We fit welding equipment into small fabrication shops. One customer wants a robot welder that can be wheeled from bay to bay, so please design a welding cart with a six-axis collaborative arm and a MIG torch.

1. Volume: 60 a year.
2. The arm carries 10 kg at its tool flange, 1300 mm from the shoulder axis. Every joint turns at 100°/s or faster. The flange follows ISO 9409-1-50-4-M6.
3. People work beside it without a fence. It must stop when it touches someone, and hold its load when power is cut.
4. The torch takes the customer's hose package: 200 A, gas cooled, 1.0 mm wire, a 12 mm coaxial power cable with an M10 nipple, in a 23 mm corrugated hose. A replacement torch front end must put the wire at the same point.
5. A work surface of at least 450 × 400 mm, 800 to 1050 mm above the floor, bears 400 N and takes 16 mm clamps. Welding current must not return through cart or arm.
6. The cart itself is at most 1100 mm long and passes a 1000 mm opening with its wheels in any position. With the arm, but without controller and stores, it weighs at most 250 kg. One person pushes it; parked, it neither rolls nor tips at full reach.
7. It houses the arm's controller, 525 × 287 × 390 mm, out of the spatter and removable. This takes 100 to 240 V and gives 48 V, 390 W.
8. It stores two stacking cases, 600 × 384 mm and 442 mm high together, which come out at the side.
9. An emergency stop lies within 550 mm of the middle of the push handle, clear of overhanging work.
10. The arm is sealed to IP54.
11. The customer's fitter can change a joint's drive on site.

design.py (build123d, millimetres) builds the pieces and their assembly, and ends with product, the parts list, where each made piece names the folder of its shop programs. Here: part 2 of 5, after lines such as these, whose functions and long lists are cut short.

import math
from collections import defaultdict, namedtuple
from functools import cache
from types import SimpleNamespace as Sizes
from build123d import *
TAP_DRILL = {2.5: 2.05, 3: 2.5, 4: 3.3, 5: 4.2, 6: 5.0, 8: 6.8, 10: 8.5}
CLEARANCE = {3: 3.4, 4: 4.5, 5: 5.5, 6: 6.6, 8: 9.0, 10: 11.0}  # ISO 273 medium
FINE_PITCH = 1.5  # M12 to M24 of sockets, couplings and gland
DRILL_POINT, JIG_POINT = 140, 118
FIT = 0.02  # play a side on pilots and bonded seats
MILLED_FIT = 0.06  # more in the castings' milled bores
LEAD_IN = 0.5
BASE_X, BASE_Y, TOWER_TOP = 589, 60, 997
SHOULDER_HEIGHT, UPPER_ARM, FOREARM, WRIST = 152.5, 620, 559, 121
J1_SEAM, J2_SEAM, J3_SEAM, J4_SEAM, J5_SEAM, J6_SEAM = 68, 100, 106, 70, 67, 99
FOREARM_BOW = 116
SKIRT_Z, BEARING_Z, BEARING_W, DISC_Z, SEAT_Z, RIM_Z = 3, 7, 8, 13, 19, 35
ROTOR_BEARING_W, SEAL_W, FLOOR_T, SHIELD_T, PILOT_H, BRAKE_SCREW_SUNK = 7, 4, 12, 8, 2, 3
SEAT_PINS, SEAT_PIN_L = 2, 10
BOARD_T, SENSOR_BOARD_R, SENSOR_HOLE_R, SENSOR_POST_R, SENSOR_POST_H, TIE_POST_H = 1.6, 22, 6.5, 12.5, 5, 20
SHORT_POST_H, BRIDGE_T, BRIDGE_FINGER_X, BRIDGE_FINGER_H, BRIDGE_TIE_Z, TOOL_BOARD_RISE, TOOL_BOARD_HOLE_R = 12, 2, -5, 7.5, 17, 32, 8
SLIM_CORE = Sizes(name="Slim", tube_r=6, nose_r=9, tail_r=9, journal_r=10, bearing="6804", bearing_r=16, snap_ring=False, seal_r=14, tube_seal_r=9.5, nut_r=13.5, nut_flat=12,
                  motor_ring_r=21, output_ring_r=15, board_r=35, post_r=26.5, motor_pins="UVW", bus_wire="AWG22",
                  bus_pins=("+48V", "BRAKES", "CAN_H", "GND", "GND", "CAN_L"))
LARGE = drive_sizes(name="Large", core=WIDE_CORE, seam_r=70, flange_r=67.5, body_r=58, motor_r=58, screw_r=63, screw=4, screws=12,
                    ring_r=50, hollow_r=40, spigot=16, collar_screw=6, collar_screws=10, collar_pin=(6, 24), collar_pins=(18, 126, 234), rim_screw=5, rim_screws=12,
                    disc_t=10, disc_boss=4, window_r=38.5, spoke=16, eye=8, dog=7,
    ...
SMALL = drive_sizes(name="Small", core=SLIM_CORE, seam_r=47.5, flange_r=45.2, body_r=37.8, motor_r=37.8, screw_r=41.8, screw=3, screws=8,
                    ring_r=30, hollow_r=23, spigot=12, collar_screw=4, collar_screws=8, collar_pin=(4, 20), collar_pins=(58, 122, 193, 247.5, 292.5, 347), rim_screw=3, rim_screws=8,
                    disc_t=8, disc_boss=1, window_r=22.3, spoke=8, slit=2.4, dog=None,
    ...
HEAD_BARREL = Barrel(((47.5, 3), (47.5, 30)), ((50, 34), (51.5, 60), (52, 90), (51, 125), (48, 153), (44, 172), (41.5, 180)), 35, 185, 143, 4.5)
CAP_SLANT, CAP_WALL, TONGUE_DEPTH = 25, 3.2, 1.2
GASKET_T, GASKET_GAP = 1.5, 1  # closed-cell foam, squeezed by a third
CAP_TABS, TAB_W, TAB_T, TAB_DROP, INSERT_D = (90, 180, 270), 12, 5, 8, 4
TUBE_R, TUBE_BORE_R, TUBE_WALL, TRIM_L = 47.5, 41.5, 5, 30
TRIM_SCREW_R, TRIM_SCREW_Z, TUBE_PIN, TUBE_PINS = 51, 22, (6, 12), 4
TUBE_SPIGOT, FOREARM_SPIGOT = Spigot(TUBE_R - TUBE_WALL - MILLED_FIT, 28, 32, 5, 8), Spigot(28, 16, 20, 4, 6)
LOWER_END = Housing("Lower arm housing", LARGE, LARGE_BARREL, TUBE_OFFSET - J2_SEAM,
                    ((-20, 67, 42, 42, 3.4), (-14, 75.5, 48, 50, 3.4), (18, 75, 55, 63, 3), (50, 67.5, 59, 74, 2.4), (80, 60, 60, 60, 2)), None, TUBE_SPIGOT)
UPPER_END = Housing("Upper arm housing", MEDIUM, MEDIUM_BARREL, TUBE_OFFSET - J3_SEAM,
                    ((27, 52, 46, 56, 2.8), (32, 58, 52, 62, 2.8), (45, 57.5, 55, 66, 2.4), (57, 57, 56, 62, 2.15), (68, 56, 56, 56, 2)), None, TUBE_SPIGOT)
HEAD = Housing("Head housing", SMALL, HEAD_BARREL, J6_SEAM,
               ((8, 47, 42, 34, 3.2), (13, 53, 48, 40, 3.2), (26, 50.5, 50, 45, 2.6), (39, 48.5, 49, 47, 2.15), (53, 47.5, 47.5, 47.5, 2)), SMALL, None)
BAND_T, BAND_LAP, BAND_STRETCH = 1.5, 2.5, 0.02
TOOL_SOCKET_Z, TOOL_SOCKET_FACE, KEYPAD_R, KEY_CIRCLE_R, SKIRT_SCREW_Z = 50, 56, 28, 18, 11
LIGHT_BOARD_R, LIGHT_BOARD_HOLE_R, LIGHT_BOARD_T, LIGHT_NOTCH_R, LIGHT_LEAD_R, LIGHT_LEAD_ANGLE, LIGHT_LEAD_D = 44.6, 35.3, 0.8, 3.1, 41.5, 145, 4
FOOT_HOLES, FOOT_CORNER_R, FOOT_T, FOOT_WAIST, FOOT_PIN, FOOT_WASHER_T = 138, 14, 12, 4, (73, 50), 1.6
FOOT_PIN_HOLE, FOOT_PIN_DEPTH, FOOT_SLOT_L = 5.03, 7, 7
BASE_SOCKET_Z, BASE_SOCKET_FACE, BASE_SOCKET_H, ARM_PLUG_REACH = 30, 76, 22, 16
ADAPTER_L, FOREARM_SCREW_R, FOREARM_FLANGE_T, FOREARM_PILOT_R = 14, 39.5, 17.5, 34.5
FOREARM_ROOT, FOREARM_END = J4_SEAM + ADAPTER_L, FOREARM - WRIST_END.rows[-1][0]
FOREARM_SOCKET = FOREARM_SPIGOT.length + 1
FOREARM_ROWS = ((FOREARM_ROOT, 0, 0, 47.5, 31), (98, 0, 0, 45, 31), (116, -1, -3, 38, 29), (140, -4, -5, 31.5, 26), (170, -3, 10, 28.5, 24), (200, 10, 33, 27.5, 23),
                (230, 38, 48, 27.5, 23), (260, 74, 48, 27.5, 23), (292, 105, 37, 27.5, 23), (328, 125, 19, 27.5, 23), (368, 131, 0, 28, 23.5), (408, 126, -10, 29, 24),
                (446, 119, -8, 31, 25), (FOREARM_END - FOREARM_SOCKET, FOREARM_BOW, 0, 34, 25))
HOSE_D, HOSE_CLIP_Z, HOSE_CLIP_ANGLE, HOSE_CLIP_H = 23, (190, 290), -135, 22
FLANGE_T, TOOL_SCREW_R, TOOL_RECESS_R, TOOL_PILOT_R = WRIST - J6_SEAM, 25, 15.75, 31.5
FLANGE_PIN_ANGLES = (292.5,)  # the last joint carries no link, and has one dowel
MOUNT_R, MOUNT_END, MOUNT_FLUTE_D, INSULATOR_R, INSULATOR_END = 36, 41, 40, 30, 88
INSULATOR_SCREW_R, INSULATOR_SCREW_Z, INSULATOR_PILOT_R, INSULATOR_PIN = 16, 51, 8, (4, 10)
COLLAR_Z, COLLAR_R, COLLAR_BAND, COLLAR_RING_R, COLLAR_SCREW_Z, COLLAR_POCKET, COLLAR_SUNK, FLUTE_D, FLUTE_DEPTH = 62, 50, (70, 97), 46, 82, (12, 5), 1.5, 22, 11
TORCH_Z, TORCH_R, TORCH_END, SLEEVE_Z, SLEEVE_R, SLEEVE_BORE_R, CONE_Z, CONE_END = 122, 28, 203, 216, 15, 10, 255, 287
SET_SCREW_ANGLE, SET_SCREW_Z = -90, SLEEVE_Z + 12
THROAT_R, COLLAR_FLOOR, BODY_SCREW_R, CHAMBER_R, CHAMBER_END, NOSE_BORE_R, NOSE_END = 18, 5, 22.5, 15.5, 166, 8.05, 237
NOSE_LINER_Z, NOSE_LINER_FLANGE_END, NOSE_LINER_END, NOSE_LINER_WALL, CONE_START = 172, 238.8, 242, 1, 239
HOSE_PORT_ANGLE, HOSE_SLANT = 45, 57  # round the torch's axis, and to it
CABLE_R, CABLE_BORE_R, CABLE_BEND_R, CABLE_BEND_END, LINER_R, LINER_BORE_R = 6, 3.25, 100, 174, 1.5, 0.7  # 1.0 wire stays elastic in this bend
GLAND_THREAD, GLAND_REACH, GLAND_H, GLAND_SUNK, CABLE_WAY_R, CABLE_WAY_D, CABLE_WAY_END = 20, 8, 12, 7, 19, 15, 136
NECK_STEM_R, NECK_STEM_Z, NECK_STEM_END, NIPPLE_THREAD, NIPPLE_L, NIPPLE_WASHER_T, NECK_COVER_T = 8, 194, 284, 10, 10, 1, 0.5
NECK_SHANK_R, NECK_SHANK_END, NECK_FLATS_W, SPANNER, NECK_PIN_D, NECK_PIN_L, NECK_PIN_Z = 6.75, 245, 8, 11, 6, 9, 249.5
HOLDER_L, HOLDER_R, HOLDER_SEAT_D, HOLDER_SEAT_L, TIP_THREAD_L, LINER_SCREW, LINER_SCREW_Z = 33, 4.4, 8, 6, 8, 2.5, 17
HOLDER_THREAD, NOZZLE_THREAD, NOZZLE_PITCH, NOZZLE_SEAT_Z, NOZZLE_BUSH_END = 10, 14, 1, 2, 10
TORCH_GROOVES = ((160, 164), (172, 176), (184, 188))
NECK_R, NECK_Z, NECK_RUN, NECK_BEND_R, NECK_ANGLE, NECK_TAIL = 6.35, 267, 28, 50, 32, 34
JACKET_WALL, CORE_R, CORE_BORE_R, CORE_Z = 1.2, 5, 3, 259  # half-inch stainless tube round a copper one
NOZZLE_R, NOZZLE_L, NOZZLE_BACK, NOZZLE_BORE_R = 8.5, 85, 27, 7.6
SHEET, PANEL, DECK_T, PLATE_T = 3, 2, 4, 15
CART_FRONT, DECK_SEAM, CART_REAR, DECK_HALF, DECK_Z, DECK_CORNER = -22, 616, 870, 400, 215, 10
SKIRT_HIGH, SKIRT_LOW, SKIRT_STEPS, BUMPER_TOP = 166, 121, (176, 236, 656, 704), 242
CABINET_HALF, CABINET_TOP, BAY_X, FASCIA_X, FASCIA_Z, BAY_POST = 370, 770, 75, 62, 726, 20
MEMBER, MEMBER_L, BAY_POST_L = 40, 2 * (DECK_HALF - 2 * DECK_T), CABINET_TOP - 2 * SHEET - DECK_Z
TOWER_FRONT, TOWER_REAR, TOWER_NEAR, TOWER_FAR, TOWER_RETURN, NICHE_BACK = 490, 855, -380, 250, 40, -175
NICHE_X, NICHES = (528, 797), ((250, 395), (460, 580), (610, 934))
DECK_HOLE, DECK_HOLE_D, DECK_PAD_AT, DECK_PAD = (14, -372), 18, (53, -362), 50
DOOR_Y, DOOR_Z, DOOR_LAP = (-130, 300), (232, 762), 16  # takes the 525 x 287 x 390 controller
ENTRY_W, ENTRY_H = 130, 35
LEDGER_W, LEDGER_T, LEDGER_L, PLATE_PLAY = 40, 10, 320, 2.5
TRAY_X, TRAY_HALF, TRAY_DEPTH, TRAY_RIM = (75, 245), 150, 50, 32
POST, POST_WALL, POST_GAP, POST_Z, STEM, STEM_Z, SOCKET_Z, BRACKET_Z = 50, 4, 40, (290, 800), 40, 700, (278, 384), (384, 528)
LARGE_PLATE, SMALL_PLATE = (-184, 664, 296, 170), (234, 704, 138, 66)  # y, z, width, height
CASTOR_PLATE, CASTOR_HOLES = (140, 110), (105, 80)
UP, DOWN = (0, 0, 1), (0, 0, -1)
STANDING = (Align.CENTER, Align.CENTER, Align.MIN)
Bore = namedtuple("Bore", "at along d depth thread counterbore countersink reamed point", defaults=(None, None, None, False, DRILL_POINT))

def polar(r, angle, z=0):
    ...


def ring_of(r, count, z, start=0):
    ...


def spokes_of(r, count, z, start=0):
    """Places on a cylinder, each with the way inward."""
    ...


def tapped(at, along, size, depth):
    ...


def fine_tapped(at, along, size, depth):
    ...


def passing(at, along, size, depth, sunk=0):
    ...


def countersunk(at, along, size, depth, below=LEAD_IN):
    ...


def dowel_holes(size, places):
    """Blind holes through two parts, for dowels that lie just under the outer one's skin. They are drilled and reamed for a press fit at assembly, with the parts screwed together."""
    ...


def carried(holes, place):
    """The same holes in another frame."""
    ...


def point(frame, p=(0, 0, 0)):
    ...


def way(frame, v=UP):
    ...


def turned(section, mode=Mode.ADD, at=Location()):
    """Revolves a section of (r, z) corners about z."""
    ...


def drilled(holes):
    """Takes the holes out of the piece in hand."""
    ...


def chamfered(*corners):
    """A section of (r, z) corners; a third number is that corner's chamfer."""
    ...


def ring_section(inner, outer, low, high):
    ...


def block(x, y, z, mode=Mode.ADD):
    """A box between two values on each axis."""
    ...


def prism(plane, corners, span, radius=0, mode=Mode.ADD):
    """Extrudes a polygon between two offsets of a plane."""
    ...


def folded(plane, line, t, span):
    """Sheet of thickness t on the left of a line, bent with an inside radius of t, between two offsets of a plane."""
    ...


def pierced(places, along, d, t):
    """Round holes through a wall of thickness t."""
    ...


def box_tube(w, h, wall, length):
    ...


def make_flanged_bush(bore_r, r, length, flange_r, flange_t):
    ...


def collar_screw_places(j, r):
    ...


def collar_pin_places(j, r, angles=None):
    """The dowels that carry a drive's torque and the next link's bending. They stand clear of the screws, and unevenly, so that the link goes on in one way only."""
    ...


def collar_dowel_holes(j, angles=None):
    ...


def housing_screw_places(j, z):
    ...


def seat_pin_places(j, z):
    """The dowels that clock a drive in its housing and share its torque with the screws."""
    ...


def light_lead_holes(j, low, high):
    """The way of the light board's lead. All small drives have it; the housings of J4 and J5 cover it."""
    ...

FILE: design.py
def make_drive_board(core):
    with BuildPart() as board:
        turned(ring_section(core.tube_r + 1, core.board_r, 0, BOARD_T))
        pierced(ring_of(core.post_r, 3, 0), UP, 3.2, BOARD_T)
    return board.part


def make_tube_guide(core):
    """Bears the cable tube's free end in the drive board, so that the output ring runs true under its readers."""
    return make_flanged_bush(core.tube_r + 0.03, core.tube_r + 0.95, BOARD_T + 0.6, core.tube_r + 1.6, 0.8)


def make_tie_bridge(core):
    """Reaches from two posts to the axis, where the wires that twist in the tube are tied to its finger."""
    feet, finger = ring_of(core.post_r, 3, 0)[1:], Vector(BRIDGE_FINGER_X, 0)
    with BuildPart() as bridge:
        with BuildSketch():
            for foot in feet:
                SlotCenterPoint((foot + finger - (2, 0)) / 2, foot, 7.4)
        extrude(amount=BRIDGE_T)
        with BuildSketch(), Locations(finger):
            RectangleRounded(4, 8, 1.5)
        extrude(amount=BRIDGE_FINGER_H)
        pierced(feet, UP, CLEARANCE[3], BRIDGE_T)
    return bridge.part


def make_tool_board():
    with BuildPart() as board:
        turned(ring_section(TOOL_BOARD_HOLE_R, SLIM_CORE.board_r, 0, BOARD_T))
        pierced(ring_of(SLIM_CORE.post_r, 3, 0), UP, 3.2, BOARD_T)
    return board.part


def make_sensor_board():
    with BuildPart() as board:
        turned(ring_section(SENSOR_HOLE_R, SENSOR_BOARD_R, 0, BOARD_T))
        pierced(ring_of(SENSOR_POST_R, 2, 0, -45), UP, 3.2, BOARD_T)
    return board.part


# ================================================================ the arm's skin
TOOL_SOCKET = Plane((0, -TOOL_SOCKET_FACE, TOOL_SOCKET_Z), z_dir=(0, -1, 0)).location
BASE_SOCKET = Plane((0, -BASE_SOCKET_FACE, BASE_SOCKET_Z), x_dir=(1, 0, 0), z_dir=(0, -1, 0)).location


@cache
def barrel_body(b, inset=0):
    """A barrel with its cap, or the same so much smaller all round."""
    side = [(r - inset, z) for r, z in b.side[:-1]] + [(b.side[-1][0] - 0.8 * inset, b.side[-1][1] - 0.7 * inset)]
    neck = [(r - inset, z) for r, z in b.neck]
    with BuildPart() as body:
        with BuildSketch(Plane.XZ):
            with BuildLine():
                Spline(*side)
                Polyline(side[-1], (b.crown_r - 0.3 * inset, b.length - inset), (0, b.length - inset), (0, SKIRT_Z), *neck, side[0])
            make_face()
        revolve(axis=Axis.Z)
    return body.part


def barrel_radius(b, z):
    side = Edge.make_spline([Vector(r, 0, h) for r, h in b.side])
    return min(side.positions([k / 400 for k in range(401)]), key=lambda p: abs(p.Z - z)).X


def cap_plane(b, lift=0):
    return Plane((0, 0, b.split), x_dir=(0, 1, 0), z_dir=(-math.sin(math.radians(CAP_SLANT)), 0, math.cos(math.radians(CAP_SLANT)))).offset(lift)


def beyond_cap_plane(b, lift, mode):
    with Locations(cap_plane(b, lift)):
        Box(400, 400, 200, align=STANDING, mode=mode)


@cache
def cap_tabs(b):
    """For each screw of a cap: its angle, its height, the radius of the pad's face, and the radius of the skin."""
    tabs = []
    for angle in CAP_TABS:
        rim = b.split + (barrel_radius(b, b.split) - b.wall) * math.cos(math.radians(angle)) * math.tan(math.radians(CAP_SLANT))
        z = round(rim - TAB_DROP - (3 if angle == 180 else 0))
        tabs.append((angle, z, round(barrel_radius(b, rim) - b.wall - 1.5, 1), round(barrel_radius(b, z), 1)))
    return tabs


def branch_section(row, axis_z, inset=0):
    x, half, below, above, n = row
    spots = []
    for k in range(24):
        c, s = math.sin(k * math.pi / 12), -math.cos(k * math.pi / 12)
        reach = (abs(c) ** n + abs(s) ** n) ** (-1 / n)
        spots.append(Vector(x, (half - inset) * c * reach, axis_z + ((above if s > 0 else below) - inset) * s * reach))
    return Face(Wire([Edge.make_spline(spots, periodic=True, parameters=list(range(25)))]))


def branch_frame(h):
    """z runs out along the branch from the end of its sculpted part."""
    return Plane((h.rows[-1][0], 0, h.axis_z), x_dir=(0, 0, -1), z_dir=(1, 0, 0)).location


def branch_end(h):
    """Outer radius, length and bore radius of the machined end of a branch."""
    return (h.collar.seam_r - BAND_T, h.collar.spigot + 2, h.collar.spigot_r + MILLED_FIT) if h.collar else h.spigot[:3]


def housing_skin(h):
    with BuildPart() as skin:
        loft([branch_section(row, h.axis_z) for row in h.rows[:2]])
        loft([branch_section(row, h.axis_z) for row in h.rows[1:]])
        add(barrel_body(h.barrel))
    return skin.part


def housing_room(h, stock=0):
    """The hollow of a housing; with stock, as it is cored."""
    j, b, x = h.drive, h.barrel, h.rows[-1][0]
    _, length, bore_r = branch_end(h)
    mouth = bore_r - 3
    wide = [branch_section((r[0], r[1], min(r[2], h.axis_z - RIM_Z + 16), *r[3:]), h.axis_z, b.wall + 5) for r in h.rows[2:4]]
    with BuildPart() as room:
        loft([*wide, branch_section((x - 1, mouth, mouth, mouth, 2), h.axis_z)], ruled=True)
        add(barrel_body(b, b.wall))
        rim = j.seam_r - 1.5
        turned([(0, 0), (rim, 0), (rim, RIM_Z + 2), (j.body_r - 3, RIM_Z - 2), (0, RIM_Z - 2)], Mode.SUBTRACT)  # the rim that the drive is screwed to
        turned(ring_section(0, j.body_r + 0.5 - stock, -8, RIM_Z + 4))
        turned([(0, -4), (mouth - 2, -4), (bore_r - 2.5, -1.5), (bore_r - 2.5, 0), *([] if stock else [(bore_r, 0)]), (bore_r - stock, length + 8), (0, length + 8)], at=branch_frame(h))
        for angle, z, face, _ in cap_tabs(b):
            with Locations(Rot(0, 0, angle)):
                block((face, face + 12), (-TAB_W / 2 - 1, TAB_W / 2 + 1), (z - 6, z + 24), Mode.SUBTRACT)
    return room.part


def spigot_screw_places(s, r):
    return spokes_of(r, s.screws, s.length / 2, 180 / s.screws)


def tube_pin_places(r, z=TUBE_SPIGOT.length / 2):
    """The dowels that carry the upper arm's bending and torque"""
    return spokes_of(r, TUBE_PINS, z, 180 / TUBE_PINS)


def skirt_screw_places(r):
    return spokes_of(r, 8, SKIRT_SCREW_Z)


def collar_frame(h):
    """The seam of the drive whose output this housing's collar holds."""
    return branch_frame(h) * Pos(0, 0, branch_end(h)[1])


def collar_holes(j, r):
    return [countersunk(p, v, j.collar_screw, r - j.spigot_r + 1) for p, v in collar_screw_places(j, r)]


def housing_dowel_holes(h):
    if h.collar:
        return carried(collar_dowel_holes(h.collar), collar_frame(h))
    return carried(dowel_holes(TUBE_PIN, tube_pin_places(TUBE_R)), branch_frame(h)) if h.spigot is TUBE_SPIGOT else []


def housing_holes(h):
    holes = [tapped(p, UP, h.drive.screw, 10.2) for p in housing_screw_places(h.drive, SEAT_Z)]
    holes += [Bore(p, UP, h.drive.screw + 0.03, SEAT_PIN_L / 2 + 1, reamed=True) for p in seat_pin_places(h.drive, SEAT_Z)]
    holes += [countersunk(polar(skin + LEAD_IN, angle, z), polar(-1, angle), 3, skin - face + 1.5, 2 * LEAD_IN) for angle, z, face, skin in cap_tabs(h.barrel)]
    if h.collar:
        holes += carried(collar_holes(h.collar, branch_end(h)[0]), collar_frame(h))
    else:
        s = h.spigot
        holes += carried([tapped(p, v, s.screw, s.r - s.bore_r + 2.5) for p, v in spigot_screw_places(s, s.r)], branch_frame(h))
    if h is HEAD:
        holes += light_lead_holes(SMALL, SEAT_Z, RIM_Z + 2)
        holes += [tapped(p, v, 3, 3.5) for p, v in skirt_screw_places(SMALL.seam_r)]
        holes.append(fine_tapped(point(TOOL_SOCKET, UP), way(TOOL_SOCKET, DOWN), 12, 14)._replace(counterbore=(20, 1)))
    return holes


def tool_socket_boss():
    turned([(0, -8), (14, -8), (12, 0), (0, 0.8)], at=TOOL_SOCKET)


def make_housing(h):
    j = h.drive
    outer, length, bore_r = branch_end(h)
    with BuildPart() as housing:
        add(housing_skin(h))
        beyond_cap_plane(h.barrel, 0, Mode.SUBTRACT)
        turned(chamfered((0, 0), (outer, 0), (outer, length, LEAD_IN), (0, length)), at=branch_frame(h))
        if h is HEAD:
            tool_socket_boss()
        add(housing_room(h), mode=Mode.SUBTRACT)
        turned([(0, SKIRT_Z), (j.seat_r + LEAD_IN, SKIRT_Z), (j.seat_r, SKIRT_Z + LEAD_IN), (j.seat_r, SEAT_Z), (0, SEAT_Z)], Mode.SUBTRACT)
        turned([(bore_r - 1, length - LEAD_IN - 1), (bore_r + LEAD_IN, length), (bore_r - 1, length)], Mode.SUBTRACT, branch_frame(h))
        drilled(housing_holes(h) + housing_dowel_holes(h))
    return housing.part


def make_cap(b):
    """A cap with a bevelled crown, and a sunk tongue that runs from the crown down its back."""
    r, brim, tip = b.crown_r, b.side[-1][1] - 6, b.split - 0.4 * b.crown_r
    with BuildPart() as tongue:
        prism(Plane.YZ, [(-0.36 * r, tip), (0.36 * r, tip), (0.85 * r, brim + 20), (-0.85 * r, brim + 20)], (-100, 0), 0.25 * r)
        turned(ring_section(0, 100, brim, b.length + 20))
        add(barrel_body(b, TONGUE_DEPTH), mode=Mode.SUBTRACT)
        turned(ring_section(0, r - 1, brim, b.length + 30), Mode.SUBTRACT)
    with BuildPart() as cap:
        add(barrel_body(b))
        add(barrel_body(b, CAP_WALL), mode=Mode.SUBTRACT)
        add(tongue.part, mode=Mode.SUBTRACT)
        for angle, z, face, _ in cap_tabs(b):  # the tabs' roots
            low, high = z + 4, z + TAB_DROP + 12
            root = [(face - TAB_T, low), (barrel_radius(b, low) - 2.2, low), (barrel_radius(b, high) - 2.2, high), (face - TAB_T, high)]
            prism(Plane.XZ.rotated((0, 0, angle)), root, (-TAB_W / 2, TAB_W / 2))
        beyond_cap_plane(b, GASKET_GAP, Mode.INTERSECT)
        for angle, z, face, _ in cap_tabs(b):
            prism(Plane.XZ.rotated((0, 0, angle)), chamfered((face - TAB_T, z - 5), (face - 0.05, z - 5, 1), (face - 0.05, z + 16), (face - TAB_T, z + 16)), (-TAB_W / 2, TAB_W / 2))
            pierced([polar(face, angle, z)], polar(-1, angle), INSERT_D, TAB_T)
        if b is HEAD_BARREL:
            pierced([(0, 0, b.length)], DOWN, 10, CAP_WALL)  # for the keypad's lead
    return cap.part


def make_cap_gasket(b):
    plane = cap_plane(b)
    with BuildPart() as wall:
        add(barrel_body(b, 0.4))
        add(barrel_body(b, b.wall), mode=Mode.SUBTRACT)
        beyond_cap_plane(b, 0, Mode.SUBTRACT)
    with BuildPart() as gasket:
        extrude(plane.to_local_coords(wall.faces().filter_by(plane)[0]), GASKET_T, dir=UP)
    return gasket.part


def band_width(j):
    return j.spigot + 2 + BAND_LAP


def band_wall(r):
    return math.ceil(10 * (BAND_T + BAND_STRETCH * (r - BAND_T))) / 10


def make_band(r, width):
    """A rubber band over a ring of screws, with the bore that it has before it is stretched on."""
    with BuildPart() as band:
        turned(ring_section(r - band_wall(r), r, 0, width))
    return band.part


def foot_outline(z, grow=0):
    """A square with round corners and hollow sides."""
    half, r = FOOT_HOLES / 2, FOOT_CORNER_R + grow
    with BuildSketch(Plane.XY.offset(z)) as sketch:
        with BuildLine():
            for quarter in range(4):
                a, b, c, d, e = (Vector(p).rotate(Axis.Z, 90 * quarter) for p in (
                    (half + r, -half), (half + r - FOOT_WAIST, 0), (half + r, half), (half + r / math.sqrt(2), half + r / math.sqrt(2)), (half, half + r)))
                ThreePointArc(a, b, c)
                ThreePointArc(c, d, e)
        make_face()
    return sketch.sketch


def foot_screw_places(z):
    return ring_of(FOOT_HOLES / math.sqrt(2), 4, z, 45)


def foot_pin_places(z):
    return [Vector(side * FOOT_PIN[0], side * FOOT_PIN[1], z) for side in (1, -1)]


def foot_slot():
    """One of the arm plate's dowels places the base in a round hole; the other clocks it in this slot, which points at the first."""
    p = foot_pin_places(0)[1]
    with BuildSketch() as sketch, Locations(p):
        SlotOverall(FOOT_SLOT_L, FOOT_PIN_HOLE, rotation=math.degrees(math.atan2(p.Y, p.X)))
    return sketch.face()


def base_holes():
    return (carried(collar_holes(LARGE, LARGE.seam_r - BAND_T), Pos(0, 0, J1_SEAM))
            + [Bore(p, DOWN, CLEARANCE[8], FOOT_T + 1, counterbore=(18, 1)) for p in foot_screw_places(FOOT_T)]
            + [Bore(foot_pin_places(0)[0], UP, FOOT_PIN_HOLE, FOOT_PIN_DEPTH, reamed=True)]
            + [fine_tapped(point(BASE_SOCKET, (0, 0, 3)), way(BASE_SOCKET, DOWN), 16, 20)._replace(counterbore=(22, 3))])


def base_dowel_holes():
    return carried(collar_dowel_holes(LARGE), Pos(0, 0, J1_SEAM))


BASE_NECK = J1_SEAM - LARGE.spigot - 2


def base_hollow(stock=0):
    r, bore, top = LARGE.seam_r, LARGE.spigot_r + MILLED_FIT, J1_SEAM + stock
    seat = [(bore - stock, top)] if stock else [(bore, BASE_NECK), (bore, top - LEAD_IN), (bore + LEAD_IN, top)]
    return [(r - 5, -stock), (r - 5, 4), (r - 7, BASE_NECK - 12), (bore - 2.5, BASE_NECK - 3), (bore - 2.5, BASE_NECK), *seat]


def base_casting(stock=0):
    r, neck, top = LARGE.seam_r, BASE_NECK, J1_SEAM + stock
    seat = r if stock else r - BAND_T
    with BuildPart() as base:
        loft([foot_outline(-stock, 0.4 + stock / 30), foot_outline(FOOT_T)])
        with BuildSketch(Plane.XZ):
            with BuildLine():
                RadiusArc((r + 8, FOOT_T), (r + 1.2, FOOT_T + 7), 7.5)
                Polyline((r + 1.2, FOOT_T + 7), (r, neck), (0, neck), (0, FOOT_T), (r + 8, FOOT_T))
            make_face()
        revolve(axis=Axis.Z)
        turned(chamfered((0, neck), (seat, neck), (seat - stock / 7, top, LEAD_IN), (0, top)))
        for z, half, face in ((FOOT_T, 17, BASE_SOCKET_FACE + 2), (neck - 4, 15, BASE_SOCKET_FACE + 0.8)):  # boss of the arm's connector
            with BuildSketch(Plane.XY.offset(z)), Locations((0, 10 - face)):
                RectangleRounded(2 * half, 20, 3)
        loft()
        turned([(0, -stock), *base_hollow(stock), (0, top)], Mode.SUBTRACT)
    return base.part


def make_base():
    with BuildPart() as base:
        add(base_casting())
        drilled(base_holes() + base_dowel_holes())
        extrude(foot_slot(), FOOT_PIN_DEPTH, dir=UP, mode=Mode.SUBTRACT)
    return base.part


TUBE_START = LOWER_END.rows[-1][0]
TUBE_L = UPPER_ARM - TUBE_START - UPPER_END.rows[-1][0]


def tube_screw_places():
    low = spigot_screw_places(TUBE_SPIGOT, TUBE_R)
    return low, [(p + Vector(0, 0, TUBE_L - TUBE_SPIGOT.length), v) for p, v in low]


TUBE_PIN_Z = (TUBE_SPIGOT.length / 2, TUBE_L - TUBE_SPIGOT.length / 2)


def arm_tube_holes():
    return ([countersunk(p, v, TUBE_SPIGOT.screw, TUBE_WALL + 1) for end in tube_screw_places() for p, v in end]
            + [tapped(p, v, 3, TUBE_WALL + 1.5) for z in (TRIM_SCREW_Z, TUBE_L - TRIM_SCREW_Z) for p, v in spokes_of(TUBE_R, 2, z)]
            + [tapped(polar(TUBE_R, HOSE_CLIP_ANGLE, z - TUBE_START + 16), polar(-1, HOSE_CLIP_ANGLE), 5, TUBE_R - TUBE_BORE_R + 2) for z in HOSE_CLIP_Z])


def arm_tube_dowel_holes():
    return [hole for z in TUBE_PIN_Z for hole in dowel_holes(TUBE_PIN, tube_pin_places(TUBE_R, z))]


def arm_tube_section():
    """Both ends are bored for the spigots"""
    seat, depth = TUBE_R - TUBE_WALL, TUBE_SPIGOT.length + 2
    return chamfered((seat, 0, LEAD_IN), (TUBE_R, 0), (TUBE_R, TUBE_L), (seat, TUBE_L, LEAD_IN), (seat, TUBE_L - depth), (TUBE_BORE_R, TUBE_L - depth), (TUBE_BORE_R, depth), (seat, depth))


def make_arm_tube():
    with BuildPart() as tube:
        turned(arm_tube_section())
        drilled(arm_tube_holes() + arm_tube_dowel_holes())
    return tube.part


def make_trim_shell(h):
    """Two of these hide the ring of screws at an end of the tube."""
    r, seat = h.rows[-1][1], TRIM_SCREW_Z - 6
    brow = (r + TUBE_R) / 2
    with BuildPart() as shell:
        turned([(r - 2.5, 0.3), (r, 0.3), (brow, TRIM_L - 3), (TUBE_R + 1.8, TRIM_L), (TUBE_R, TRIM_L), (TUBE_R, seat), (brow - 1.2, seat)])
        split(bisect_by=Plane.YZ.offset(0.2))
        drilled([countersunk((r, 0, TRIM_SCREW_Z), (-1, 0, 0), 3, r - TUBE_R + 1, 0)._replace(counterbore=(7, r - TRIM_SCREW_R))])
    return shell.part


def make_hose_clip():
    """A holder for corrugated hose, on the tube's far side: x points away from the tube"""
    with BuildPart() as clip:
        block((TUBE_R - 2, TUBE_R + 4), (-9, 9), (-8, 24))
        block((TUBE_R, TUBE_R + 10), (-7, 7), (-8, 8))
        with Locations((TUBE_R + HOSE_CLIP_H, 0, 0)):
            Cylinder(HOSE_D / 2 + 3.5, 16)
            Cylinder(HOSE_D / 2 + 0.3, 16, mode=Mode.SUBTRACT)
        Cylinder(TUBE_R, 60, mode=Mode.SUBTRACT)
        pierced([(TUBE_R + 4, 0, 16)], (-1, 0, 0), CLEARANCE[5], 6)
    return clip.part


def forearm_screw_places(z):
    return ring_of(FOREARM_SCREW_R, 8, z, 157.5)[:6]  # none under the bow


def forearm_adapter_section():
    r, bore = SMALL.seam_r - BAND_T, SMALL.spigot_r
    return chamfered((bore, -ADAPTER_L - PILOT_H, 0.3), (FOREARM_PILOT_R, -ADAPTER_L - PILOT_H, LEAD_IN), (FOREARM_PILOT_R, -ADAPTER_L), (r, -ADAPTER_L, 0.3), (r, 0, LEAD_IN), (bore, 0, LEAD_IN))


def forearm_adapter_holes():
    return collar_holes(SMALL, SMALL.seam_r - BAND_T) + carried([tapped(p, DOWN, 4, 9.6) for p in forearm_screw_places(ADAPTER_L)], Rot(180, 0, 0))


def make_forearm_adapter():
    with BuildPart() as adapter:
        turned(forearm_adapter_section())
        drilled(forearm_adapter_holes() + collar_dowel_holes(SMALL))
    return adapter.part


def forearm_body(inside=False):
    with BuildPart() as body:
        for z, bow, lean, outer, inner in FOREARM_ROWS:
            with BuildSketch(Plane((0, bow, z), x_dir=(1, 0, 0), z_dir=Vector(UP).rotate(Axis.X, -lean))):
                Circle(inner if inside else outer)
        loft()
    return body.part


def forearm_socket_frame():
    """z runs from the forearm's far end into its socket."""
    return Plane((0, FOREARM_BOW, FOREARM_END), x_dir=(0, -1, 0), z_dir=DOWN).location


def forearm_holes():
    """Those of the root, and those of the socket in its own frame."""
    s, r, pocket = FOREARM_SPIGOT, FOREARM_ROWS[-1][3] - BAND_T, 44
    return ([countersunk(p, DOWN, 4, pocket + FOREARM_FLANGE_T + 1)._replace(counterbore=(10, pocket)) for p in forearm_screw_places(FOREARM_ROOT + FOREARM_FLANGE_T + pocket)],
            [countersunk(p, v, s.screw, r - s.r + 1) for p, v in spigot_screw_places(s, r)])


def make_forearm():
    r, bore = FOREARM_ROWS[-1][3] - BAND_T, FOREARM_SPIGOT.r + MILLED_FIT
    root_holes, socket_holes = forearm_holes()
    with BuildPart() as socket:
        turned(chamfered((bore, 0, LEAD_IN), (r, 0, LEAD_IN), (r, FOREARM_SOCKET), (bore, FOREARM_SOCKET)))
        drilled(socket_holes)
    with BuildPart() as forearm:
        add(forearm_body())
        add(forearm_body(inside=True), mode=Mode.SUBTRACT)
        turned(ring_section(0, FOREARM_PILOT_R + MILLED_FIT, FOREARM_ROOT, FOREARM_ROOT + PILOT_H + 0.5), Mode.SUBTRACT)
        drilled(root_holes)
        add(forearm_socket_frame() * socket.part)
    return forearm.part


# ================================================================ tool flange and torch
FLANGE_SEAM = Pos(0, 0, -FLANGE_T) * Rot(180, 0, 0)

def tool_flange_section():
    r, bore, floor = SMALL.seam_r, SMALL.spigot_r, SMALL.spigot + 0.5 - FLANGE_T
    return chamfered((0, floor), (bore, floor), (bore, -FLANGE_T, LEAD_IN), (SMALL.flange_r, -FLANGE_T), (SMALL.flange_r, 1 - FLANGE_T), (r, 1 - FLANGE_T), (r, -4, 2),
                     (TOOL_PILOT_R, -4), (TOOL_PILOT_R, 0, LEAD_IN), (TOOL_RECESS_R, 0, LEAD_IN), (TOOL_RECESS_R, -6), (0, -6))


def tool_flange_holes():
    return (carried(collar_holes(SMALL, SMALL.seam_r), FLANGE_SEAM)
            + [tapped(p, DOWN, 6, 12) for p in ring_of(TOOL_SCREW_R, 4, 0, 45)] + [Bore((TOOL_SCREW_R, 0, 0), DOWN, 6, 6, reamed=True)])


def tool_flange_dowel_holes():
    return carried(dowel_holes(SMALL.collar_pin, collar_pin_places(SMALL, SMALL.seam_r, FLANGE_PIN_ANGLES)), FLANGE_SEAM)


def make_tool_flange():
    with BuildPart() as flange:
        turned(tool_flange_section())
        drilled(tool_flange_holes() + tool_flange_dowel_holes())
    return flange.part


def light_ring_section():
    return ring_section(SMALL.flange_r + 0.05, SMALL.seam_r, 0, 3.6)


def make_light_ring():
    """Opal acrylic that turns with the flange, round the light board's lamps. It is drawn lit blue."""
    with BuildPart() as ring:
        turned(light_ring_section())
    return ring.part


def make_light_board():
    """Lies on the last drive's clamp ring, notched round its screws; its red, green and blue lamps shine outward"""
    with BuildPart() as board:
        with BuildSketch():
            Circle(LIGHT_BOARD_R)
            Circle(LIGHT_BOARD_HOLE_R, mode=Mode.SUBTRACT)
            for p in housing_screw_places(SMALL, 0):
                SlotCenterPoint(p + p.normalized() * LIGHT_NOTCH_R, p, 2 * LIGHT_NOTCH_R, mode=Mode.SUBTRACT)
        extrude(amount=LIGHT_BOARD_T)
    return board.part


def torch_mount_section():
    return chamfered((INSULATOR_PILOT_R, -4), (TOOL_RECESS_R - FIT, -4, LEAD_IN), (TOOL_RECESS_R - FIT, 0), (MOUNT_R, 0, LEAD_IN), (MOUNT_R, 12), (MOUNT_R - 2, MOUNT_END, LEAD_IN),
                     (INSULATOR_PILOT_R, MOUNT_END))


def torch_mount_holes():
    return ([passing(p, DOWN, 6, 13) for p in ring_of(TOOL_SCREW_R, 4, 12, 45)] + [tapped(p, DOWN, 5, 12) for p in ring_of(INSULATOR_SCREW_R, 4, MOUNT_END)]
            + [Bore((TOOL_SCREW_R, 0, 0), UP, 6.03, 7, reamed=True), Bore((TOOL_SCREW_R + 1, 0, MOUNT_END), DOWN, INSULATOR_PIN[0], INSULATOR_PIN[1] / 2, reamed=True)])


def make_torch_mount():
    with BuildPart() as mount:
        turned(torch_mount_section())
        pierced(ring_of(MOUNT_R, 4, 12, 45), UP, MOUNT_FLUTE_D, MOUNT_END - 12)  # room for the screws, and less weight on the shoulder
        drilled(torch_mount_holes())
    return mount.part


def torch_screw_places(r):
    return spokes_of(r, 8, COLLAR_SCREW_Z, HOSE_PORT_ANGLE + 22.5)[1:-1]  # none beside the hose


def torch_insulator_section():
    pilot, start = INSULATOR_PILOT_R - FIT, MOUNT_END - 2 * PILOT_H
    return chamfered((0, start), (pilot, start, LEAD_IN), (pilot, MOUNT_END), (MOUNT_R - 2, MOUNT_END, LEAD_IN), (MOUNT_R - 2, COLLAR_Z), (INSULATOR_R - FIT, COLLAR_Z),
                     (INSULATOR_R - FIT, INSULATOR_END, 1), (0, INSULATOR_END))


def torch_insulator_holes():
    pocket = (11, INSULATOR_END - INSULATOR_SCREW_Z)
    return ([Bore(p, DOWN, CLEARANCE[5], INSULATOR_END - MOUNT_END + 1, counterbore=pocket) for p in ring_of(INSULATOR_SCREW_R, 4, INSULATOR_END)]
            + [Bore((TOOL_SCREW_R + 1, 0, MOUNT_END), UP, INSULATOR_PIN[0] + 0.03, INSULATOR_PIN[1] / 2 + 1, reamed=True)])


def insulator_insert_holes():
    return [Bore(p, v, 5, 8.5) for p, v in torch_screw_places(INSULATOR_R)]


def make_torch_insulator():
    with BuildPart() as insulator:
        turned(torch_insulator_section())
        drilled(torch_insulator_holes())
        for hole in insulator_insert_holes():
            pierced([hole.at], hole.along, hole.d, hole.depth)
    return insulator.part


def body_screw_places(z):
    return ring_of(BODY_SCREW_R, 6, z, HOSE_PORT_ANGLE + 30)


def hose_port_frame():
    """The gland's seat; z runs out along the hose."""
    slant = math.radians(HOSE_SLANT)
    bend_start = polar(CABLE_BEND_R * (1 - math.cos(slant)), HOSE_PORT_ANGLE, CABLE_BEND_END - CABLE_BEND_R * math.sin(slant))
    return Plane(bend_start, x_dir=polar(1, HOSE_PORT_ANGLE + 90), z_dir=polar(math.sin(slant), HOSE_PORT_ANGLE, -math.cos(slant))).offset(-GLAND_SUNK).location


def cable_way(z):
    """Where collar and body are relieved for the cable's bend."""
    return polar(CABLE_WAY_R, HOSE_PORT_ANGLE, z)


def collar_flutes():
    return ring_of(COLLAR_R - FLUTE_DEPTH + FLUTE_D / 2, 8, COLLAR_Z, HOSE_PORT_ANGLE)[1:]


def torch_collar_section():
    """A hollow housing in which the power cable turns onto the torch's axis."""
    floor, (low, high) = TORCH_Z - COLLAR_FLOOR, COLLAR_BAND
    return chamfered((INSULATOR_R, COLLAR_Z, LEAD_IN), (COLLAR_R - 12, COLLAR_Z), (COLLAR_R, low), (COLLAR_R, high), (COLLAR_RING_R, high + 3),
                     (COLLAR_RING_R, TORCH_Z, 4), (THROAT_R, TORCH_Z, LEAD_IN), (THROAT_R, floor, 1), (INSULATOR_R, floor))


def torch_collar_holes():
    at, sunk = hose_port_frame(), 24
    port = Bore(point(at, (0, 0, sunk)), way(at, DOWN), GLAND_THREAD - FINE_PITCH, sunk + 20, (GLAND_THREAD, sunk + GLAND_REACH + 3), (28, sunk))
    return ([countersunk(p, v, 4, COLLAR_R - INSULATOR_R + 1, COLLAR_SUNK)._replace(counterbore=COLLAR_POCKET) for p, v in torch_screw_places(COLLAR_R)]
            + [passing(p, DOWN, 4, COLLAR_FLOOR + 1) for p in body_screw_places(TORCH_Z)] + [port])


def make_torch_collar():
    with BuildPart() as collar:
        turned(torch_collar_section())
        pierced(collar_flutes(), UP, FLUTE_D, TORCH_Z - COLLAR_Z)
        pierced([cable_way(TORCH_Z)], DOWN, CABLE_WAY_D, COLLAR_FLOOR)
        drilled(torch_collar_holes())
    return collar.part


def make_hose_fitting():
    """A gland that takes the corrugated hose and grips the power cable in it."""
    r, socket, mouth = GLAND_THREAD / 2, HOSE_D / 2, GLAND_H + 12
    with BuildPart() as fitting:
        turned([(r - 2.4, -GLAND_REACH), (r, -GLAND_REACH), (r, 0), (r + 2.2, 0), (r + 2.2, 4), (socket + 2, 6), (socket + 2, mouth),
                (socket, mouth), (socket, GLAND_H), (CABLE_R - FIT, GLAND_H), (CABLE_R - FIT, 4), (r - 2.4, 4)])
    return fitting.part


def cable_path():
    """From the gland round into the axis, as far as the neck's stem."""
    with BuildLine() as path:
        bend = CenterArc((CABLE_BEND_R, CABLE_BEND_END), CABLE_BEND_R, 180 + HOSE_SLANT, -HOSE_SLANT, mode=Mode.PRIVATE)
        Line(bend @ 0 - (bend % 0) * (GLAND_H - GLAND_SUNK), bend @ 0)
        ThreePointArc(bend @ 0, bend @ 0.5, bend @ 1)
        Line(bend @ 1, (0, NECK_STEM_Z))
    return (Plane.XZ.rotated((0, 0, HOSE_PORT_ANGLE)) * path.wire()).edges()


def neck_path(start, tail):
    with BuildLine() as path:
        Line((0, start), (0, NECK_Z + NECK_RUN))
        bend = CenterArc((-NECK_BEND_R, NECK_Z + NECK_RUN), NECK_BEND_R, 0, NECK_ANGLE)
        Line(bend @ 1, bend @ 1 + (bend % 1) * tail)
    return (Plane.XZ * path.wire()).edges()


def swept_tube(edges, r, bore_r):
    with BuildSketch(Plane(edges[0] @ 0, z_dir=edges[0] % 0)) as section:
        Circle(r)
        Circle(bore_r, mode=Mode.SUBTRACT)
    sweep(section.sketch, Wire(edges))


def make_power_cable():
    """The end of the insulated coaxial cable: its braid carries the welding current to a brass nipple with a shoulder and spanner flats, its bore the gas"""
    shoulder = NECK_STEM_Z - NIPPLE_WASHER_T
    with BuildPart() as cable:
        swept_tube(cable_path(), CABLE_R, CABLE_BORE_R)
        turned(ring_section(0, CABLE_R + 1, shoulder - 14, NECK_STEM_Z), Mode.SUBTRACT)
        turned(chamfered((CABLE_BORE_R - 0.25, shoulder - 14), (CABLE_R + 0.6, shoulder - 14, LEAD_IN), (CABLE_R + 0.6, shoulder), (NIPPLE_THREAD / 2, shoulder),
                         (NIPPLE_THREAD / 2, NECK_STEM_Z + NIPPLE_L, 1), (CABLE_BORE_R - 0.25, NECK_STEM_Z + NIPPLE_L)))
        for side in (1, -1):
            block((side * SPANNER / 2, side * SPANNER), (-CABLE_R, CABLE_R), (shoulder - 12, shoulder - 5), Mode.SUBTRACT)
    return cable.part


def make_wire_liner():
    """Leads the welding wire through cable and neck up to the contact tip; the gas flows round it"""
    with BuildPart() as liner:
        swept_tube(cable_path() + neck_path(NECK_STEM_Z, NECK_TAIL + HOLDER_L - TIP_THREAD_L), LINER_R, LINER_BORE_R)
    return liner.part


def torch_body_section():
    spigot, pilot, start = SLEEVE_BORE_R - FIT, THROAT_R - 2 * FIT, TORCH_Z - PILOT_H
    return chamfered((CHAMBER_R, start, LEAD_IN), (pilot, start, LEAD_IN), (pilot, TORCH_Z), (TORCH_R, TORCH_Z, 1), (TORCH_R, TORCH_END - 8), (TORCH_R - 6, TORCH_END), (12, TORCH_END),
                     (12, SLEEVE_Z), (spigot, SLEEVE_Z), (spigot, NOSE_END, LEAD_IN), (NOSE_BORE_R, NOSE_END), (NOSE_BORE_R, CABLE_BEND_END), (CHAMBER_R, CHAMBER_END))


def torch_body_grooves():
    """Root radius and span of the grip's rings."""
    return [(TORCH_R - 2.5, *span) for span in TORCH_GROOVES]


def torch_body_holes():
    """The collar's screws, and the dimple in which the set screw clocks and holds the neck"""
    dimple = Bore(polar(SLEEVE_BORE_R, SET_SCREW_ANGLE, SET_SCREW_Z), polar(-1, SET_SCREW_ANGLE), 3, 4.5, countersink=6.8)
    return [tapped(p, UP, 4, 9) for p in body_screw_places(TORCH_Z)] + [dimple]


def make_torch_body():
    with BuildPart() as body:
        turned(torch_body_section())
        for root, low, high in torch_body_grooves():
            turned(ring_section(root, TORCH_R, low, high), Mode.SUBTRACT)
        pierced([cable_way(CABLE_WAY_END)], DOWN, CABLE_WAY_D, CABLE_WAY_END)
        drilled(torch_body_holes())
    return body.part


def nose_liner_section():
    """Solid insulation between the body and the live nipple and stem. Its flange is shut in between body and cone, and its lip laps into the cone"""
    r, flange = NOSE_BORE_R - 0.05, SLEEVE_BORE_R - 0.1
    return chamfered((r - NOSE_LINER_WALL, NOSE_LINER_Z, 0.3), (r, NOSE_LINER_Z, 0.3), (r, NOSE_END), (flange, NOSE_END), (flange, NOSE_LINER_FLANGE_END), (r, NOSE_LINER_FLANGE_END),
                     (r, NOSE_LINER_END, 0.3), (r - NOSE_LINER_WALL, NOSE_LINER_END, 0.3))


def make_nose_liner():
    with BuildPart() as liner:
        turned(nose_liner_section())
    return liner.part


def neck_pin_holes():
    """Through sleeve and cone, and blind into the stem. The jig holds the neck by its tip holder and its set screw's hole, so every neck has the same tool point"""
    return [Bore(p, v, NECK_PIN_D, NECK_PIN_L + LEAD_IN, reamed=True, point=JIG_POINT) for p, v in spokes_of(SLEEVE_R, 1, NECK_PIN_Z, SET_SCREW_ANGLE + 180)]


def neck_pin_section():
    """An insulating pin that holds the neck against turning and pulling out: it shears at 18 N m, or 2.2 kN"""
    r = NECK_PIN_D / 2 + FIT
    return chamfered((0, 0), (r, 0), (r, NECK_PIN_L, 0.3), (0, NECK_PIN_L))


def make_neck_pin():
    with BuildPart() as pin:
        turned(neck_pin_section())
    return pin.part


def torch_sleeve_section():
    return chamfered((SLEEVE_BORE_R, SLEEVE_Z, LEAD_IN), (SLEEVE_R, SLEEVE_Z, 1), (SLEEVE_R, CONE_Z, 1), (SLEEVE_BORE_R, CONE_Z, LEAD_IN))


def torch_sleeve_holes():
    return [tapped(polar(SLEEVE_R, SET_SCREW_ANGLE, SET_SCREW_Z), polar(-1, SET_SCREW_ANGLE), 6, 8)]


def make_torch_sleeve():
    with BuildPart() as sleeve:
        turned(torch_sleeve_section())
        drilled(torch_sleeve_holes() + neck_pin_holes())
    return sleeve.part


def neck_stem_section():
    """Takes the cable's nipple at one end, and the neck and its jacket at the other"""
    seat, core_seat = NECK_R + 0.05, CORE_R + 0.05
    return chamfered((CORE_BORE_R, NECK_STEM_Z), (NECK_SHANK_R, NECK_STEM_Z, 0.3), (NECK_SHANK_R, NECK_SHANK_END), (NECK_STEM_R, NECK_SHANK_END, 0.3), (NECK_STEM_R, NECK_STEM_END, 0.3),
                     (seat, NECK_STEM_END), (seat, NECK_Z), (core_seat, NECK_Z), (core_seat, CORE_Z), (CORE_BORE_R, CORE_Z))


def nipple_hole():
    return tapped((0, 0, NECK_STEM_Z), UP, NIPPLE_THREAD, NIPPLE_L + 3)


NECK_FLATS = (SLEEVE_Z - LEAD_IN - NECK_FLATS_W, SLEEVE_Z - LEAD_IN)


def make_neck_stem():
    """Its shank stands out behind the sleeve, with flats for the spanner that holds against the nipple's."""
    with BuildPart() as stem:
        turned(neck_stem_section())
        drilled([nipple_hole(), *neck_pin_holes()])
        for side in (1, -1):
            block((side * SPANNER / 2, side * SPANNER), (-SPANNER, SPANNER), NECK_FLATS, Mode.SUBTRACT)
    return stem.part


def neck_cone_section():
    """Insulates the live stem from the sleeve and from the hand."""
    spigot, seat, rib, rib_z = SLEEVE_BORE_R - 0.05, NECK_STEM_R + 0.05, NECK_SHANK_R + 0.25, NOSE_LINER_END + 0.5
    return chamfered((NOSE_BORE_R, CONE_START), (spigot, CONE_START, LEAD_IN), (spigot, CONE_Z), (SLEEVE_R - 1, CONE_Z), (SLEEVE_R - 1, CONE_Z + 8), (seat + 1.2, CONE_END),
                     (seat, CONE_END), (seat, NECK_SHANK_END), (rib, NECK_SHANK_END), (rib, rib_z), (NOSE_BORE_R, rib_z))


def make_neck_cone():
    with BuildPart() as cone:
        turned(neck_cone_section())
        drilled(neck_pin_holes())
    return cone.part


def neck_end_frame():
    return Pos(-NECK_BEND_R, 0, NECK_Z + NECK_RUN) * Rot(0, -NECK_ANGLE, 0) * Pos(NECK_BEND_R, 0, NECK_TAIL)


def torch_neck_holes():
    return carried([Bore((0, 0, 0), DOWN, HOLDER_SEAT_D, HOLDER_SEAT_L + 0.5, point=JIG_POINT)], neck_end_frame())


def make_torch_neck():
    """The copper tube that carries current and gas"""
    with BuildPart() as neck:
        swept_tube(neck_path(CORE_Z, NECK_TAIL), CORE_R, CORE_BORE_R)
        drilled(torch_neck_holes())
    return neck.part


def make_neck_jacket():
    """Stiffens the copper, which brazing leaves soft: together they spring back from 250 N at the nozzle. The arm's torque sensors stop it well short of that."""
    with BuildPart() as jacket:
        swept_tube(neck_path(NECK_Z, NECK_TAIL), NECK_R, NECK_R - JACKET_WALL)
    return jacket.part


def make_neck_cover():
    with BuildPart() as cover:  # insulates the neck between cone and nozzle
        swept_tube(neck_path(NECK_STEM_END, NECK_TAIL - NOZZLE_BACK), NECK_R + NECK_COVER_T, NECK_R - 0.15)
    return cover.part


def tip_holder_section():
    """z from the neck's end"""
    spigot, bore, r = HOLDER_SEAT_D / 2 - 0.05, LINER_R + 0.1, HOLDER_THREAD / 2
    return chamfered((bore, -HOLDER_SEAT_L), (spigot, -HOLDER_SEAT_L, 0.3), (spigot, 0), (r, 0, 0.3), (r, NOZZLE_BUSH_END - 0.6), (HOLDER_R, NOZZLE_BUSH_END), (HOLDER_R, HOLDER_L, 0.3), (bore, HOLDER_L))


def tip_holder_holes():
    """For the tip and the liner's set screw, which lies sunk so that the nozzle bush passes; the gas passes the liner and leaves by the cross holes."""
    return ([tapped((0, 0, HOLDER_L), DOWN, 6, TIP_THREAD_L + 2), Bore((0, 0, -HOLDER_SEAT_L), UP, 2 * CORE_BORE_R, 20),
             Bore((HOLDER_R, 0, LINER_SCREW_Z), (-1, 0, 0), TAP_DRILL[LINER_SCREW], 5, (LINER_SCREW, 4.2))]
            + [Bore(p, v, 2, 2.5) for p, v in spokes_of(HOLDER_R, 4, NOZZLE_BUSH_END + 2.5, 45)])


def make_tip_holder():
    with BuildPart() as holder:
        turned(tip_holder_section())
        drilled(tip_holder_holes())
    return holder.part


def make_contact_tip():
    with BuildPart() as tip:
        turned([(0.6, -TIP_THREAD_L), (3, -TIP_THREAD_L), (3, 0), (4, 0), (4, 16), (2, 24), (0.6, 24)])
    return tip.part


def make_nozzle_bush():
    """Screws onto the tip holder as far as the neck's end, and takes the nozzle's thread"""
    bore, r = NECK_R + 0.1, NOZZLE_BORE_R - 0.05
    with BuildPart() as bush:
        turned(chamfered((bore, -NOZZLE_BACK, 0.3), (r, -NOZZLE_BACK), (r, NOZZLE_SEAT_Z), (NOZZLE_THREAD / 2, NOZZLE_SEAT_Z), (NOZZLE_THREAD / 2, NOZZLE_BUSH_END, LEAD_IN),
                         (HOLDER_THREAD / 2, NOZZLE_BUSH_END), (HOLDER_THREAD / 2, 0), (bore, 0)))
    return bush.part


def gas_nozzle_section():
    end, throat = NOZZLE_L - NOZZLE_BACK, (NOZZLE_THREAD - NOZZLE_PITCH) / 2
    return chamfered((NOZZLE_BORE_R, -NOZZLE_BACK, 0.3), (NOZZLE_R, -NOZZLE_BACK), (NOZZLE_R, end - 4), (throat + 0.8, end), (throat, end), (throat, NOZZLE_SEAT_Z), (NOZZLE_BORE_R, NOZZLE_SEAT_Z))


def make_gas_nozzle():
    with BuildPart() as nozzle:
        turned(gas_nozzle_section())
        pierced([(0, 0, 0)], UP, NOZZLE_THREAD, NOZZLE_BUSH_END + 2)
    return nozzle.part


def make_panel_socket(thread, reach, r, height, bore_r=0, rim=0):
    """A round socket that is screwed into a wall at z = 0; a rim shows round its cap."""
    with BuildPart() as socket:
        turned(chamfered((bore_r, -reach), (thread / 2, -reach, 0.8), (thread / 2, 0), (r + rim, 0), (r + rim, height - 6, 1), (r - 2.5, height - 6), (r - 2.5, height, LEAD_IN),
                         (r - 5, height), (r - 5, height - 5), (bore_r, height - 5)))
    return socket.part


def make_socket_cap(r, outer):
    """The fluted cap of a panel socket of radius r; z = 0 at the socket's mouth."""
    with BuildPart() as cap:
        turned(chamfered((0, 0), (r - 2.5, 0), (r - 2.5, -6), (outer, -6), (outer, 4, 2), (0, 4)))
        with PolarLocations(outer + 0.12 * outer, 8):
            Cylinder(0.2 * outer, 20, mode=Mode.SUBTRACT)
    return cap.part


def make_keypad():
    with BuildPart() as pad:  # six keys for hand guiding
        Cylinder(KEYPAD_R, 1, align=STANDING)
        with PolarLocations(KEY_CIRCLE_R, 6):
            Cone(7, 6, 2.2, align=STANDING)
    return pad.part


# ================================================================ the cart, in the product's frame
FRONT, REAR, NEAR, FAR = (-1, 0, 0), (1, 0, 0), (0, -1, 0), (0, 1, 0)
DECK_UNDER = DECK_Z - DECK_T
INSIDE_X = (TOWER_FRONT + SHEET, TOWER_REAR - SHEET)
TOWER_MID = (TOWER_FRONT + TOWER_REAR) / 2
NICHE_MID = sum(NICHE_X) / 2
PLATE_UNDER = TOWER_TOP - PLATE_T
LEDGER_Y = (NICHE_BACK + SHEET + LEDGER_W / 2, TOWER_FAR - SHEET - LEDGER_W / 2)
LEDGER_SCREWS = (-130, 0, 130)
FOOT_RAIL_SCREWS = [(y, 262) for y in (-342, -60, 60, 342)]
LOWER_PANEL_SCREWS = [(-320, 790), (-166, 821), (40, 821), (194, 790)]
UPPER_PANEL_SCREWS = [(-320, 912), (-274, 912), (-320, 870), (40, 866), (194, 866)]
RECESS_SCREWS = [(75, 942), (194, 942)]
TABLE_SCREWS = [(y, 892) for y in (-195, -65, 65, 195)]
INSERT_SCREWS = [(NICHE_MID + k * 115, z) for k in (-1, 0, 1) for z in (628, 708)]
SHELF_SCREWS = [(NICHE_X[0] + 25, TOWER_NEAR + 25), (NICHE_X[1] - 25, TOWER_NEAR + 100)]
DOOR_SCREWS = [(y, z) for y in (DOOR_Y[0] - 8, DOOR_Y[1] + 8) for z in (260, 497, 734)]
BRACKET_FRONT_SCREWS = [BRACKET_Z[0] + 24 * k for k in range(1, 6)]
BRACKET_SIDE_SCREWS = ([BRACKET_Z[0] + 13, BRACKET_Z[1] - 13], [449, 463])  # into the spacer, into the post
STEM_SCREWS = (725, 775)
TRAY_SCREWS = [(x, y) for x in (TRAY_X[0] + 25, TRAY_X[1] - 25) for y in (-TRAY_HALF - 18, TRAY_HALF + 18)]
HOSE_HOLE, HOSE_HOLE_D = (BASE_X + 105, BASE_Y + 112), 34
CABLE_HOLE = (BASE_X, BASE_Y + BASE_SOCKET_FACE + BASE_SOCKET_H + ARM_PLUG_REACH)  # under the angled plug of the controller's arm cable
HANGER_X = CART_FRONT + 44
STOP_BUTTON, STOP_THREAD, STOP_TRAVEL, ARM_CABLE_D = (HANGER_X, CABINET_HALF, 732), 22, 5, 10
STOP_LEAD_Y, STOP_LEAD_Z, STOP_LEAD_D, STOP_LEAD_HOLE_D, TIE_MOUNT_X, TIE_MOUNT_H = 356, 740, 5.7, 12, (150, 295, 440), 5
TERMINAL_X, TERMINAL_Z, STRIP_Y, STRIP_H, STRIP_PITCH, STRIP_SCREWS, EARTH_Y, LUG_T = 570, 800, 125, 18, 8, (-26, 26), 50, 0.8
HANGER_SCREW = (55, -CABINET_HALF, 668)
ENTRY = (sum(DOOR_Y) / 2, DOOR_Z[0] + ENTRY_H / 2)
LARGE_SOCKET, SMALL_SOCKET, SPARE_SCREW = (LARGE_PLATE[0] - 8, LARGE_PLATE[1] - 6), (SMALL_PLATE[0] + 18, SMALL_PLATE[1] + 3), (SMALL_PLATE[0] - 40, SMALL_PLATE[1] + 3)


def on_x(x, spots):
    return [(x, y, z) for y, z in spots]


def plate_screws(plate):
    y, z, w, h = plate
    edge = min(24, h / 6)
    return [(y + a * (w / 2 - edge), z + b * (h / 2 - edge)) for a in (-1, 1) for b in (-1, 1)]


def deck_tray(span):
    """A length of the chassis: a channel whose skirts rise over the wheels."""
    a, b, c, d = SKIRT_STEPS
    folded(Plane.YZ, [(DECK_HALF, SKIRT_LOW), (DECK_HALF, DECK_Z), (-DECK_HALF, DECK_Z), (-DECK_HALF, SKIRT_LOW)], DECK_T, span)
    for arch in ([(CART_FRONT, SKIRT_LOW), (b, SKIRT_LOW), (a, SKIRT_HIGH), (CART_FRONT, SKIRT_HIGH)], [(c, SKIRT_LOW), (CART_REAR, SKIRT_LOW), (CART_REAR, SKIRT_HIGH), (d, SKIRT_HIGH)]):
        prism(Plane.XZ, arch, (-DECK_HALF, DECK_HALF), mode=Mode.SUBTRACT)


def make_front_deck():
    flat = DECK_HALF - 3 * DECK_T
    with BuildPart() as deck:
        deck_tray((CART_FRONT, DECK_SEAM))
        for s in (1, -1):
            corner = [(CART_FRONT, s * (CABINET_HALF - 4)), (CART_FRONT + flat - CABINET_HALF + 4, s * flat), (DECK_CORNER, s * flat), (DECK_CORNER, s * DECK_HALF), (CART_FRONT, s * DECK_HALF)]
            prism(Plane.XY, corner, (SKIRT_LOW, DECK_Z), mode=Mode.SUBTRACT)
        pierced([(*DECK_HOLE, DECK_Z)], DOWN, DECK_HOLE_D, DECK_T)
    return deck.part


def make_deck_pad():
    with BuildPart() as pad:
        flat_plate(DECK_PAD, DECK_PAD, SHEET, 16)
    return pad.part


def make_rear_deck():
    with BuildPart() as deck:
        deck_tray((DECK_SEAM, CART_REAR))
    return deck.part


def make_bumper():
    x, wing = CART_FRONT - SHEET, DECK_CORNER - CART_FRONT
    with BuildPart() as bumper:
        folded(Plane.XY, [(x + wing, CABINET_HALF + wing - 2), (x, CABINET_HALF - 2), (x, 2 - CABINET_HALF), (x + wing, 2 - CABINET_HALF - wing)], SHEET, (SKIRT_HIGH, BUMPER_TOP))
        for s in (1, -1):
            block((x, DECK_CORNER + 5), (s * (CABINET_HALF - 8), s * (DECK_HALF + 5)), (DECK_Z, BUMPER_TOP), Mode.SUBTRACT)
            pierced([(x + wing / 2 - 1, s * (CABINET_HALF - 1 + wing / 2), 188)], (1, -s, 0), 9, 8)
        pierced(on_x(x, [(-30, 226), (30, 226)]), REAR, 11, SHEET)
    return bumper.part


def make_cross_member():
    with BuildPart() as member:
        box_tube(MEMBER, MEMBER, SHEET, MEMBER_L)
    return member.part


def castor_bolt_places(z):
    return [(a * CASTOR_HOLES[0] / 2, b * CASTOR_HOLES[1] / 2, z) for a in (-1, 1) for b in (-1, 1)]


def castor_pad_holes():
    return [tapped(p, DOWN, 10, PLATE_T + 3) for p in castor_bolt_places(PLATE_T)]


def flat_plate(length, width, t, radius):
    with BuildSketch() as sketch:
        RectangleRounded(length, width, radius)
    extrude(sketch.sketch, t)


def make_castor_pad(holes=True):
    with BuildPart() as pad:
        flat_plate(*CASTOR_PLATE, PLATE_T, 8)
        if holes:
            drilled(castor_pad_holes())
    return pad.part


def make_castor_plate():
    with BuildPart() as plate:
        with BuildSketch():
            RectangleRounded(*CASTOR_PLATE, 12)
        extrude(amount=-4)
        turned([(0, -4), (40, -4), (40, -13), (10, -13), (10, -22.2), (18, -22.2), (18, -26), (0, -26)])
        pierced(castor_bolt_places(0), DOWN, CLEARANCE[10], 4)
    return plate.part
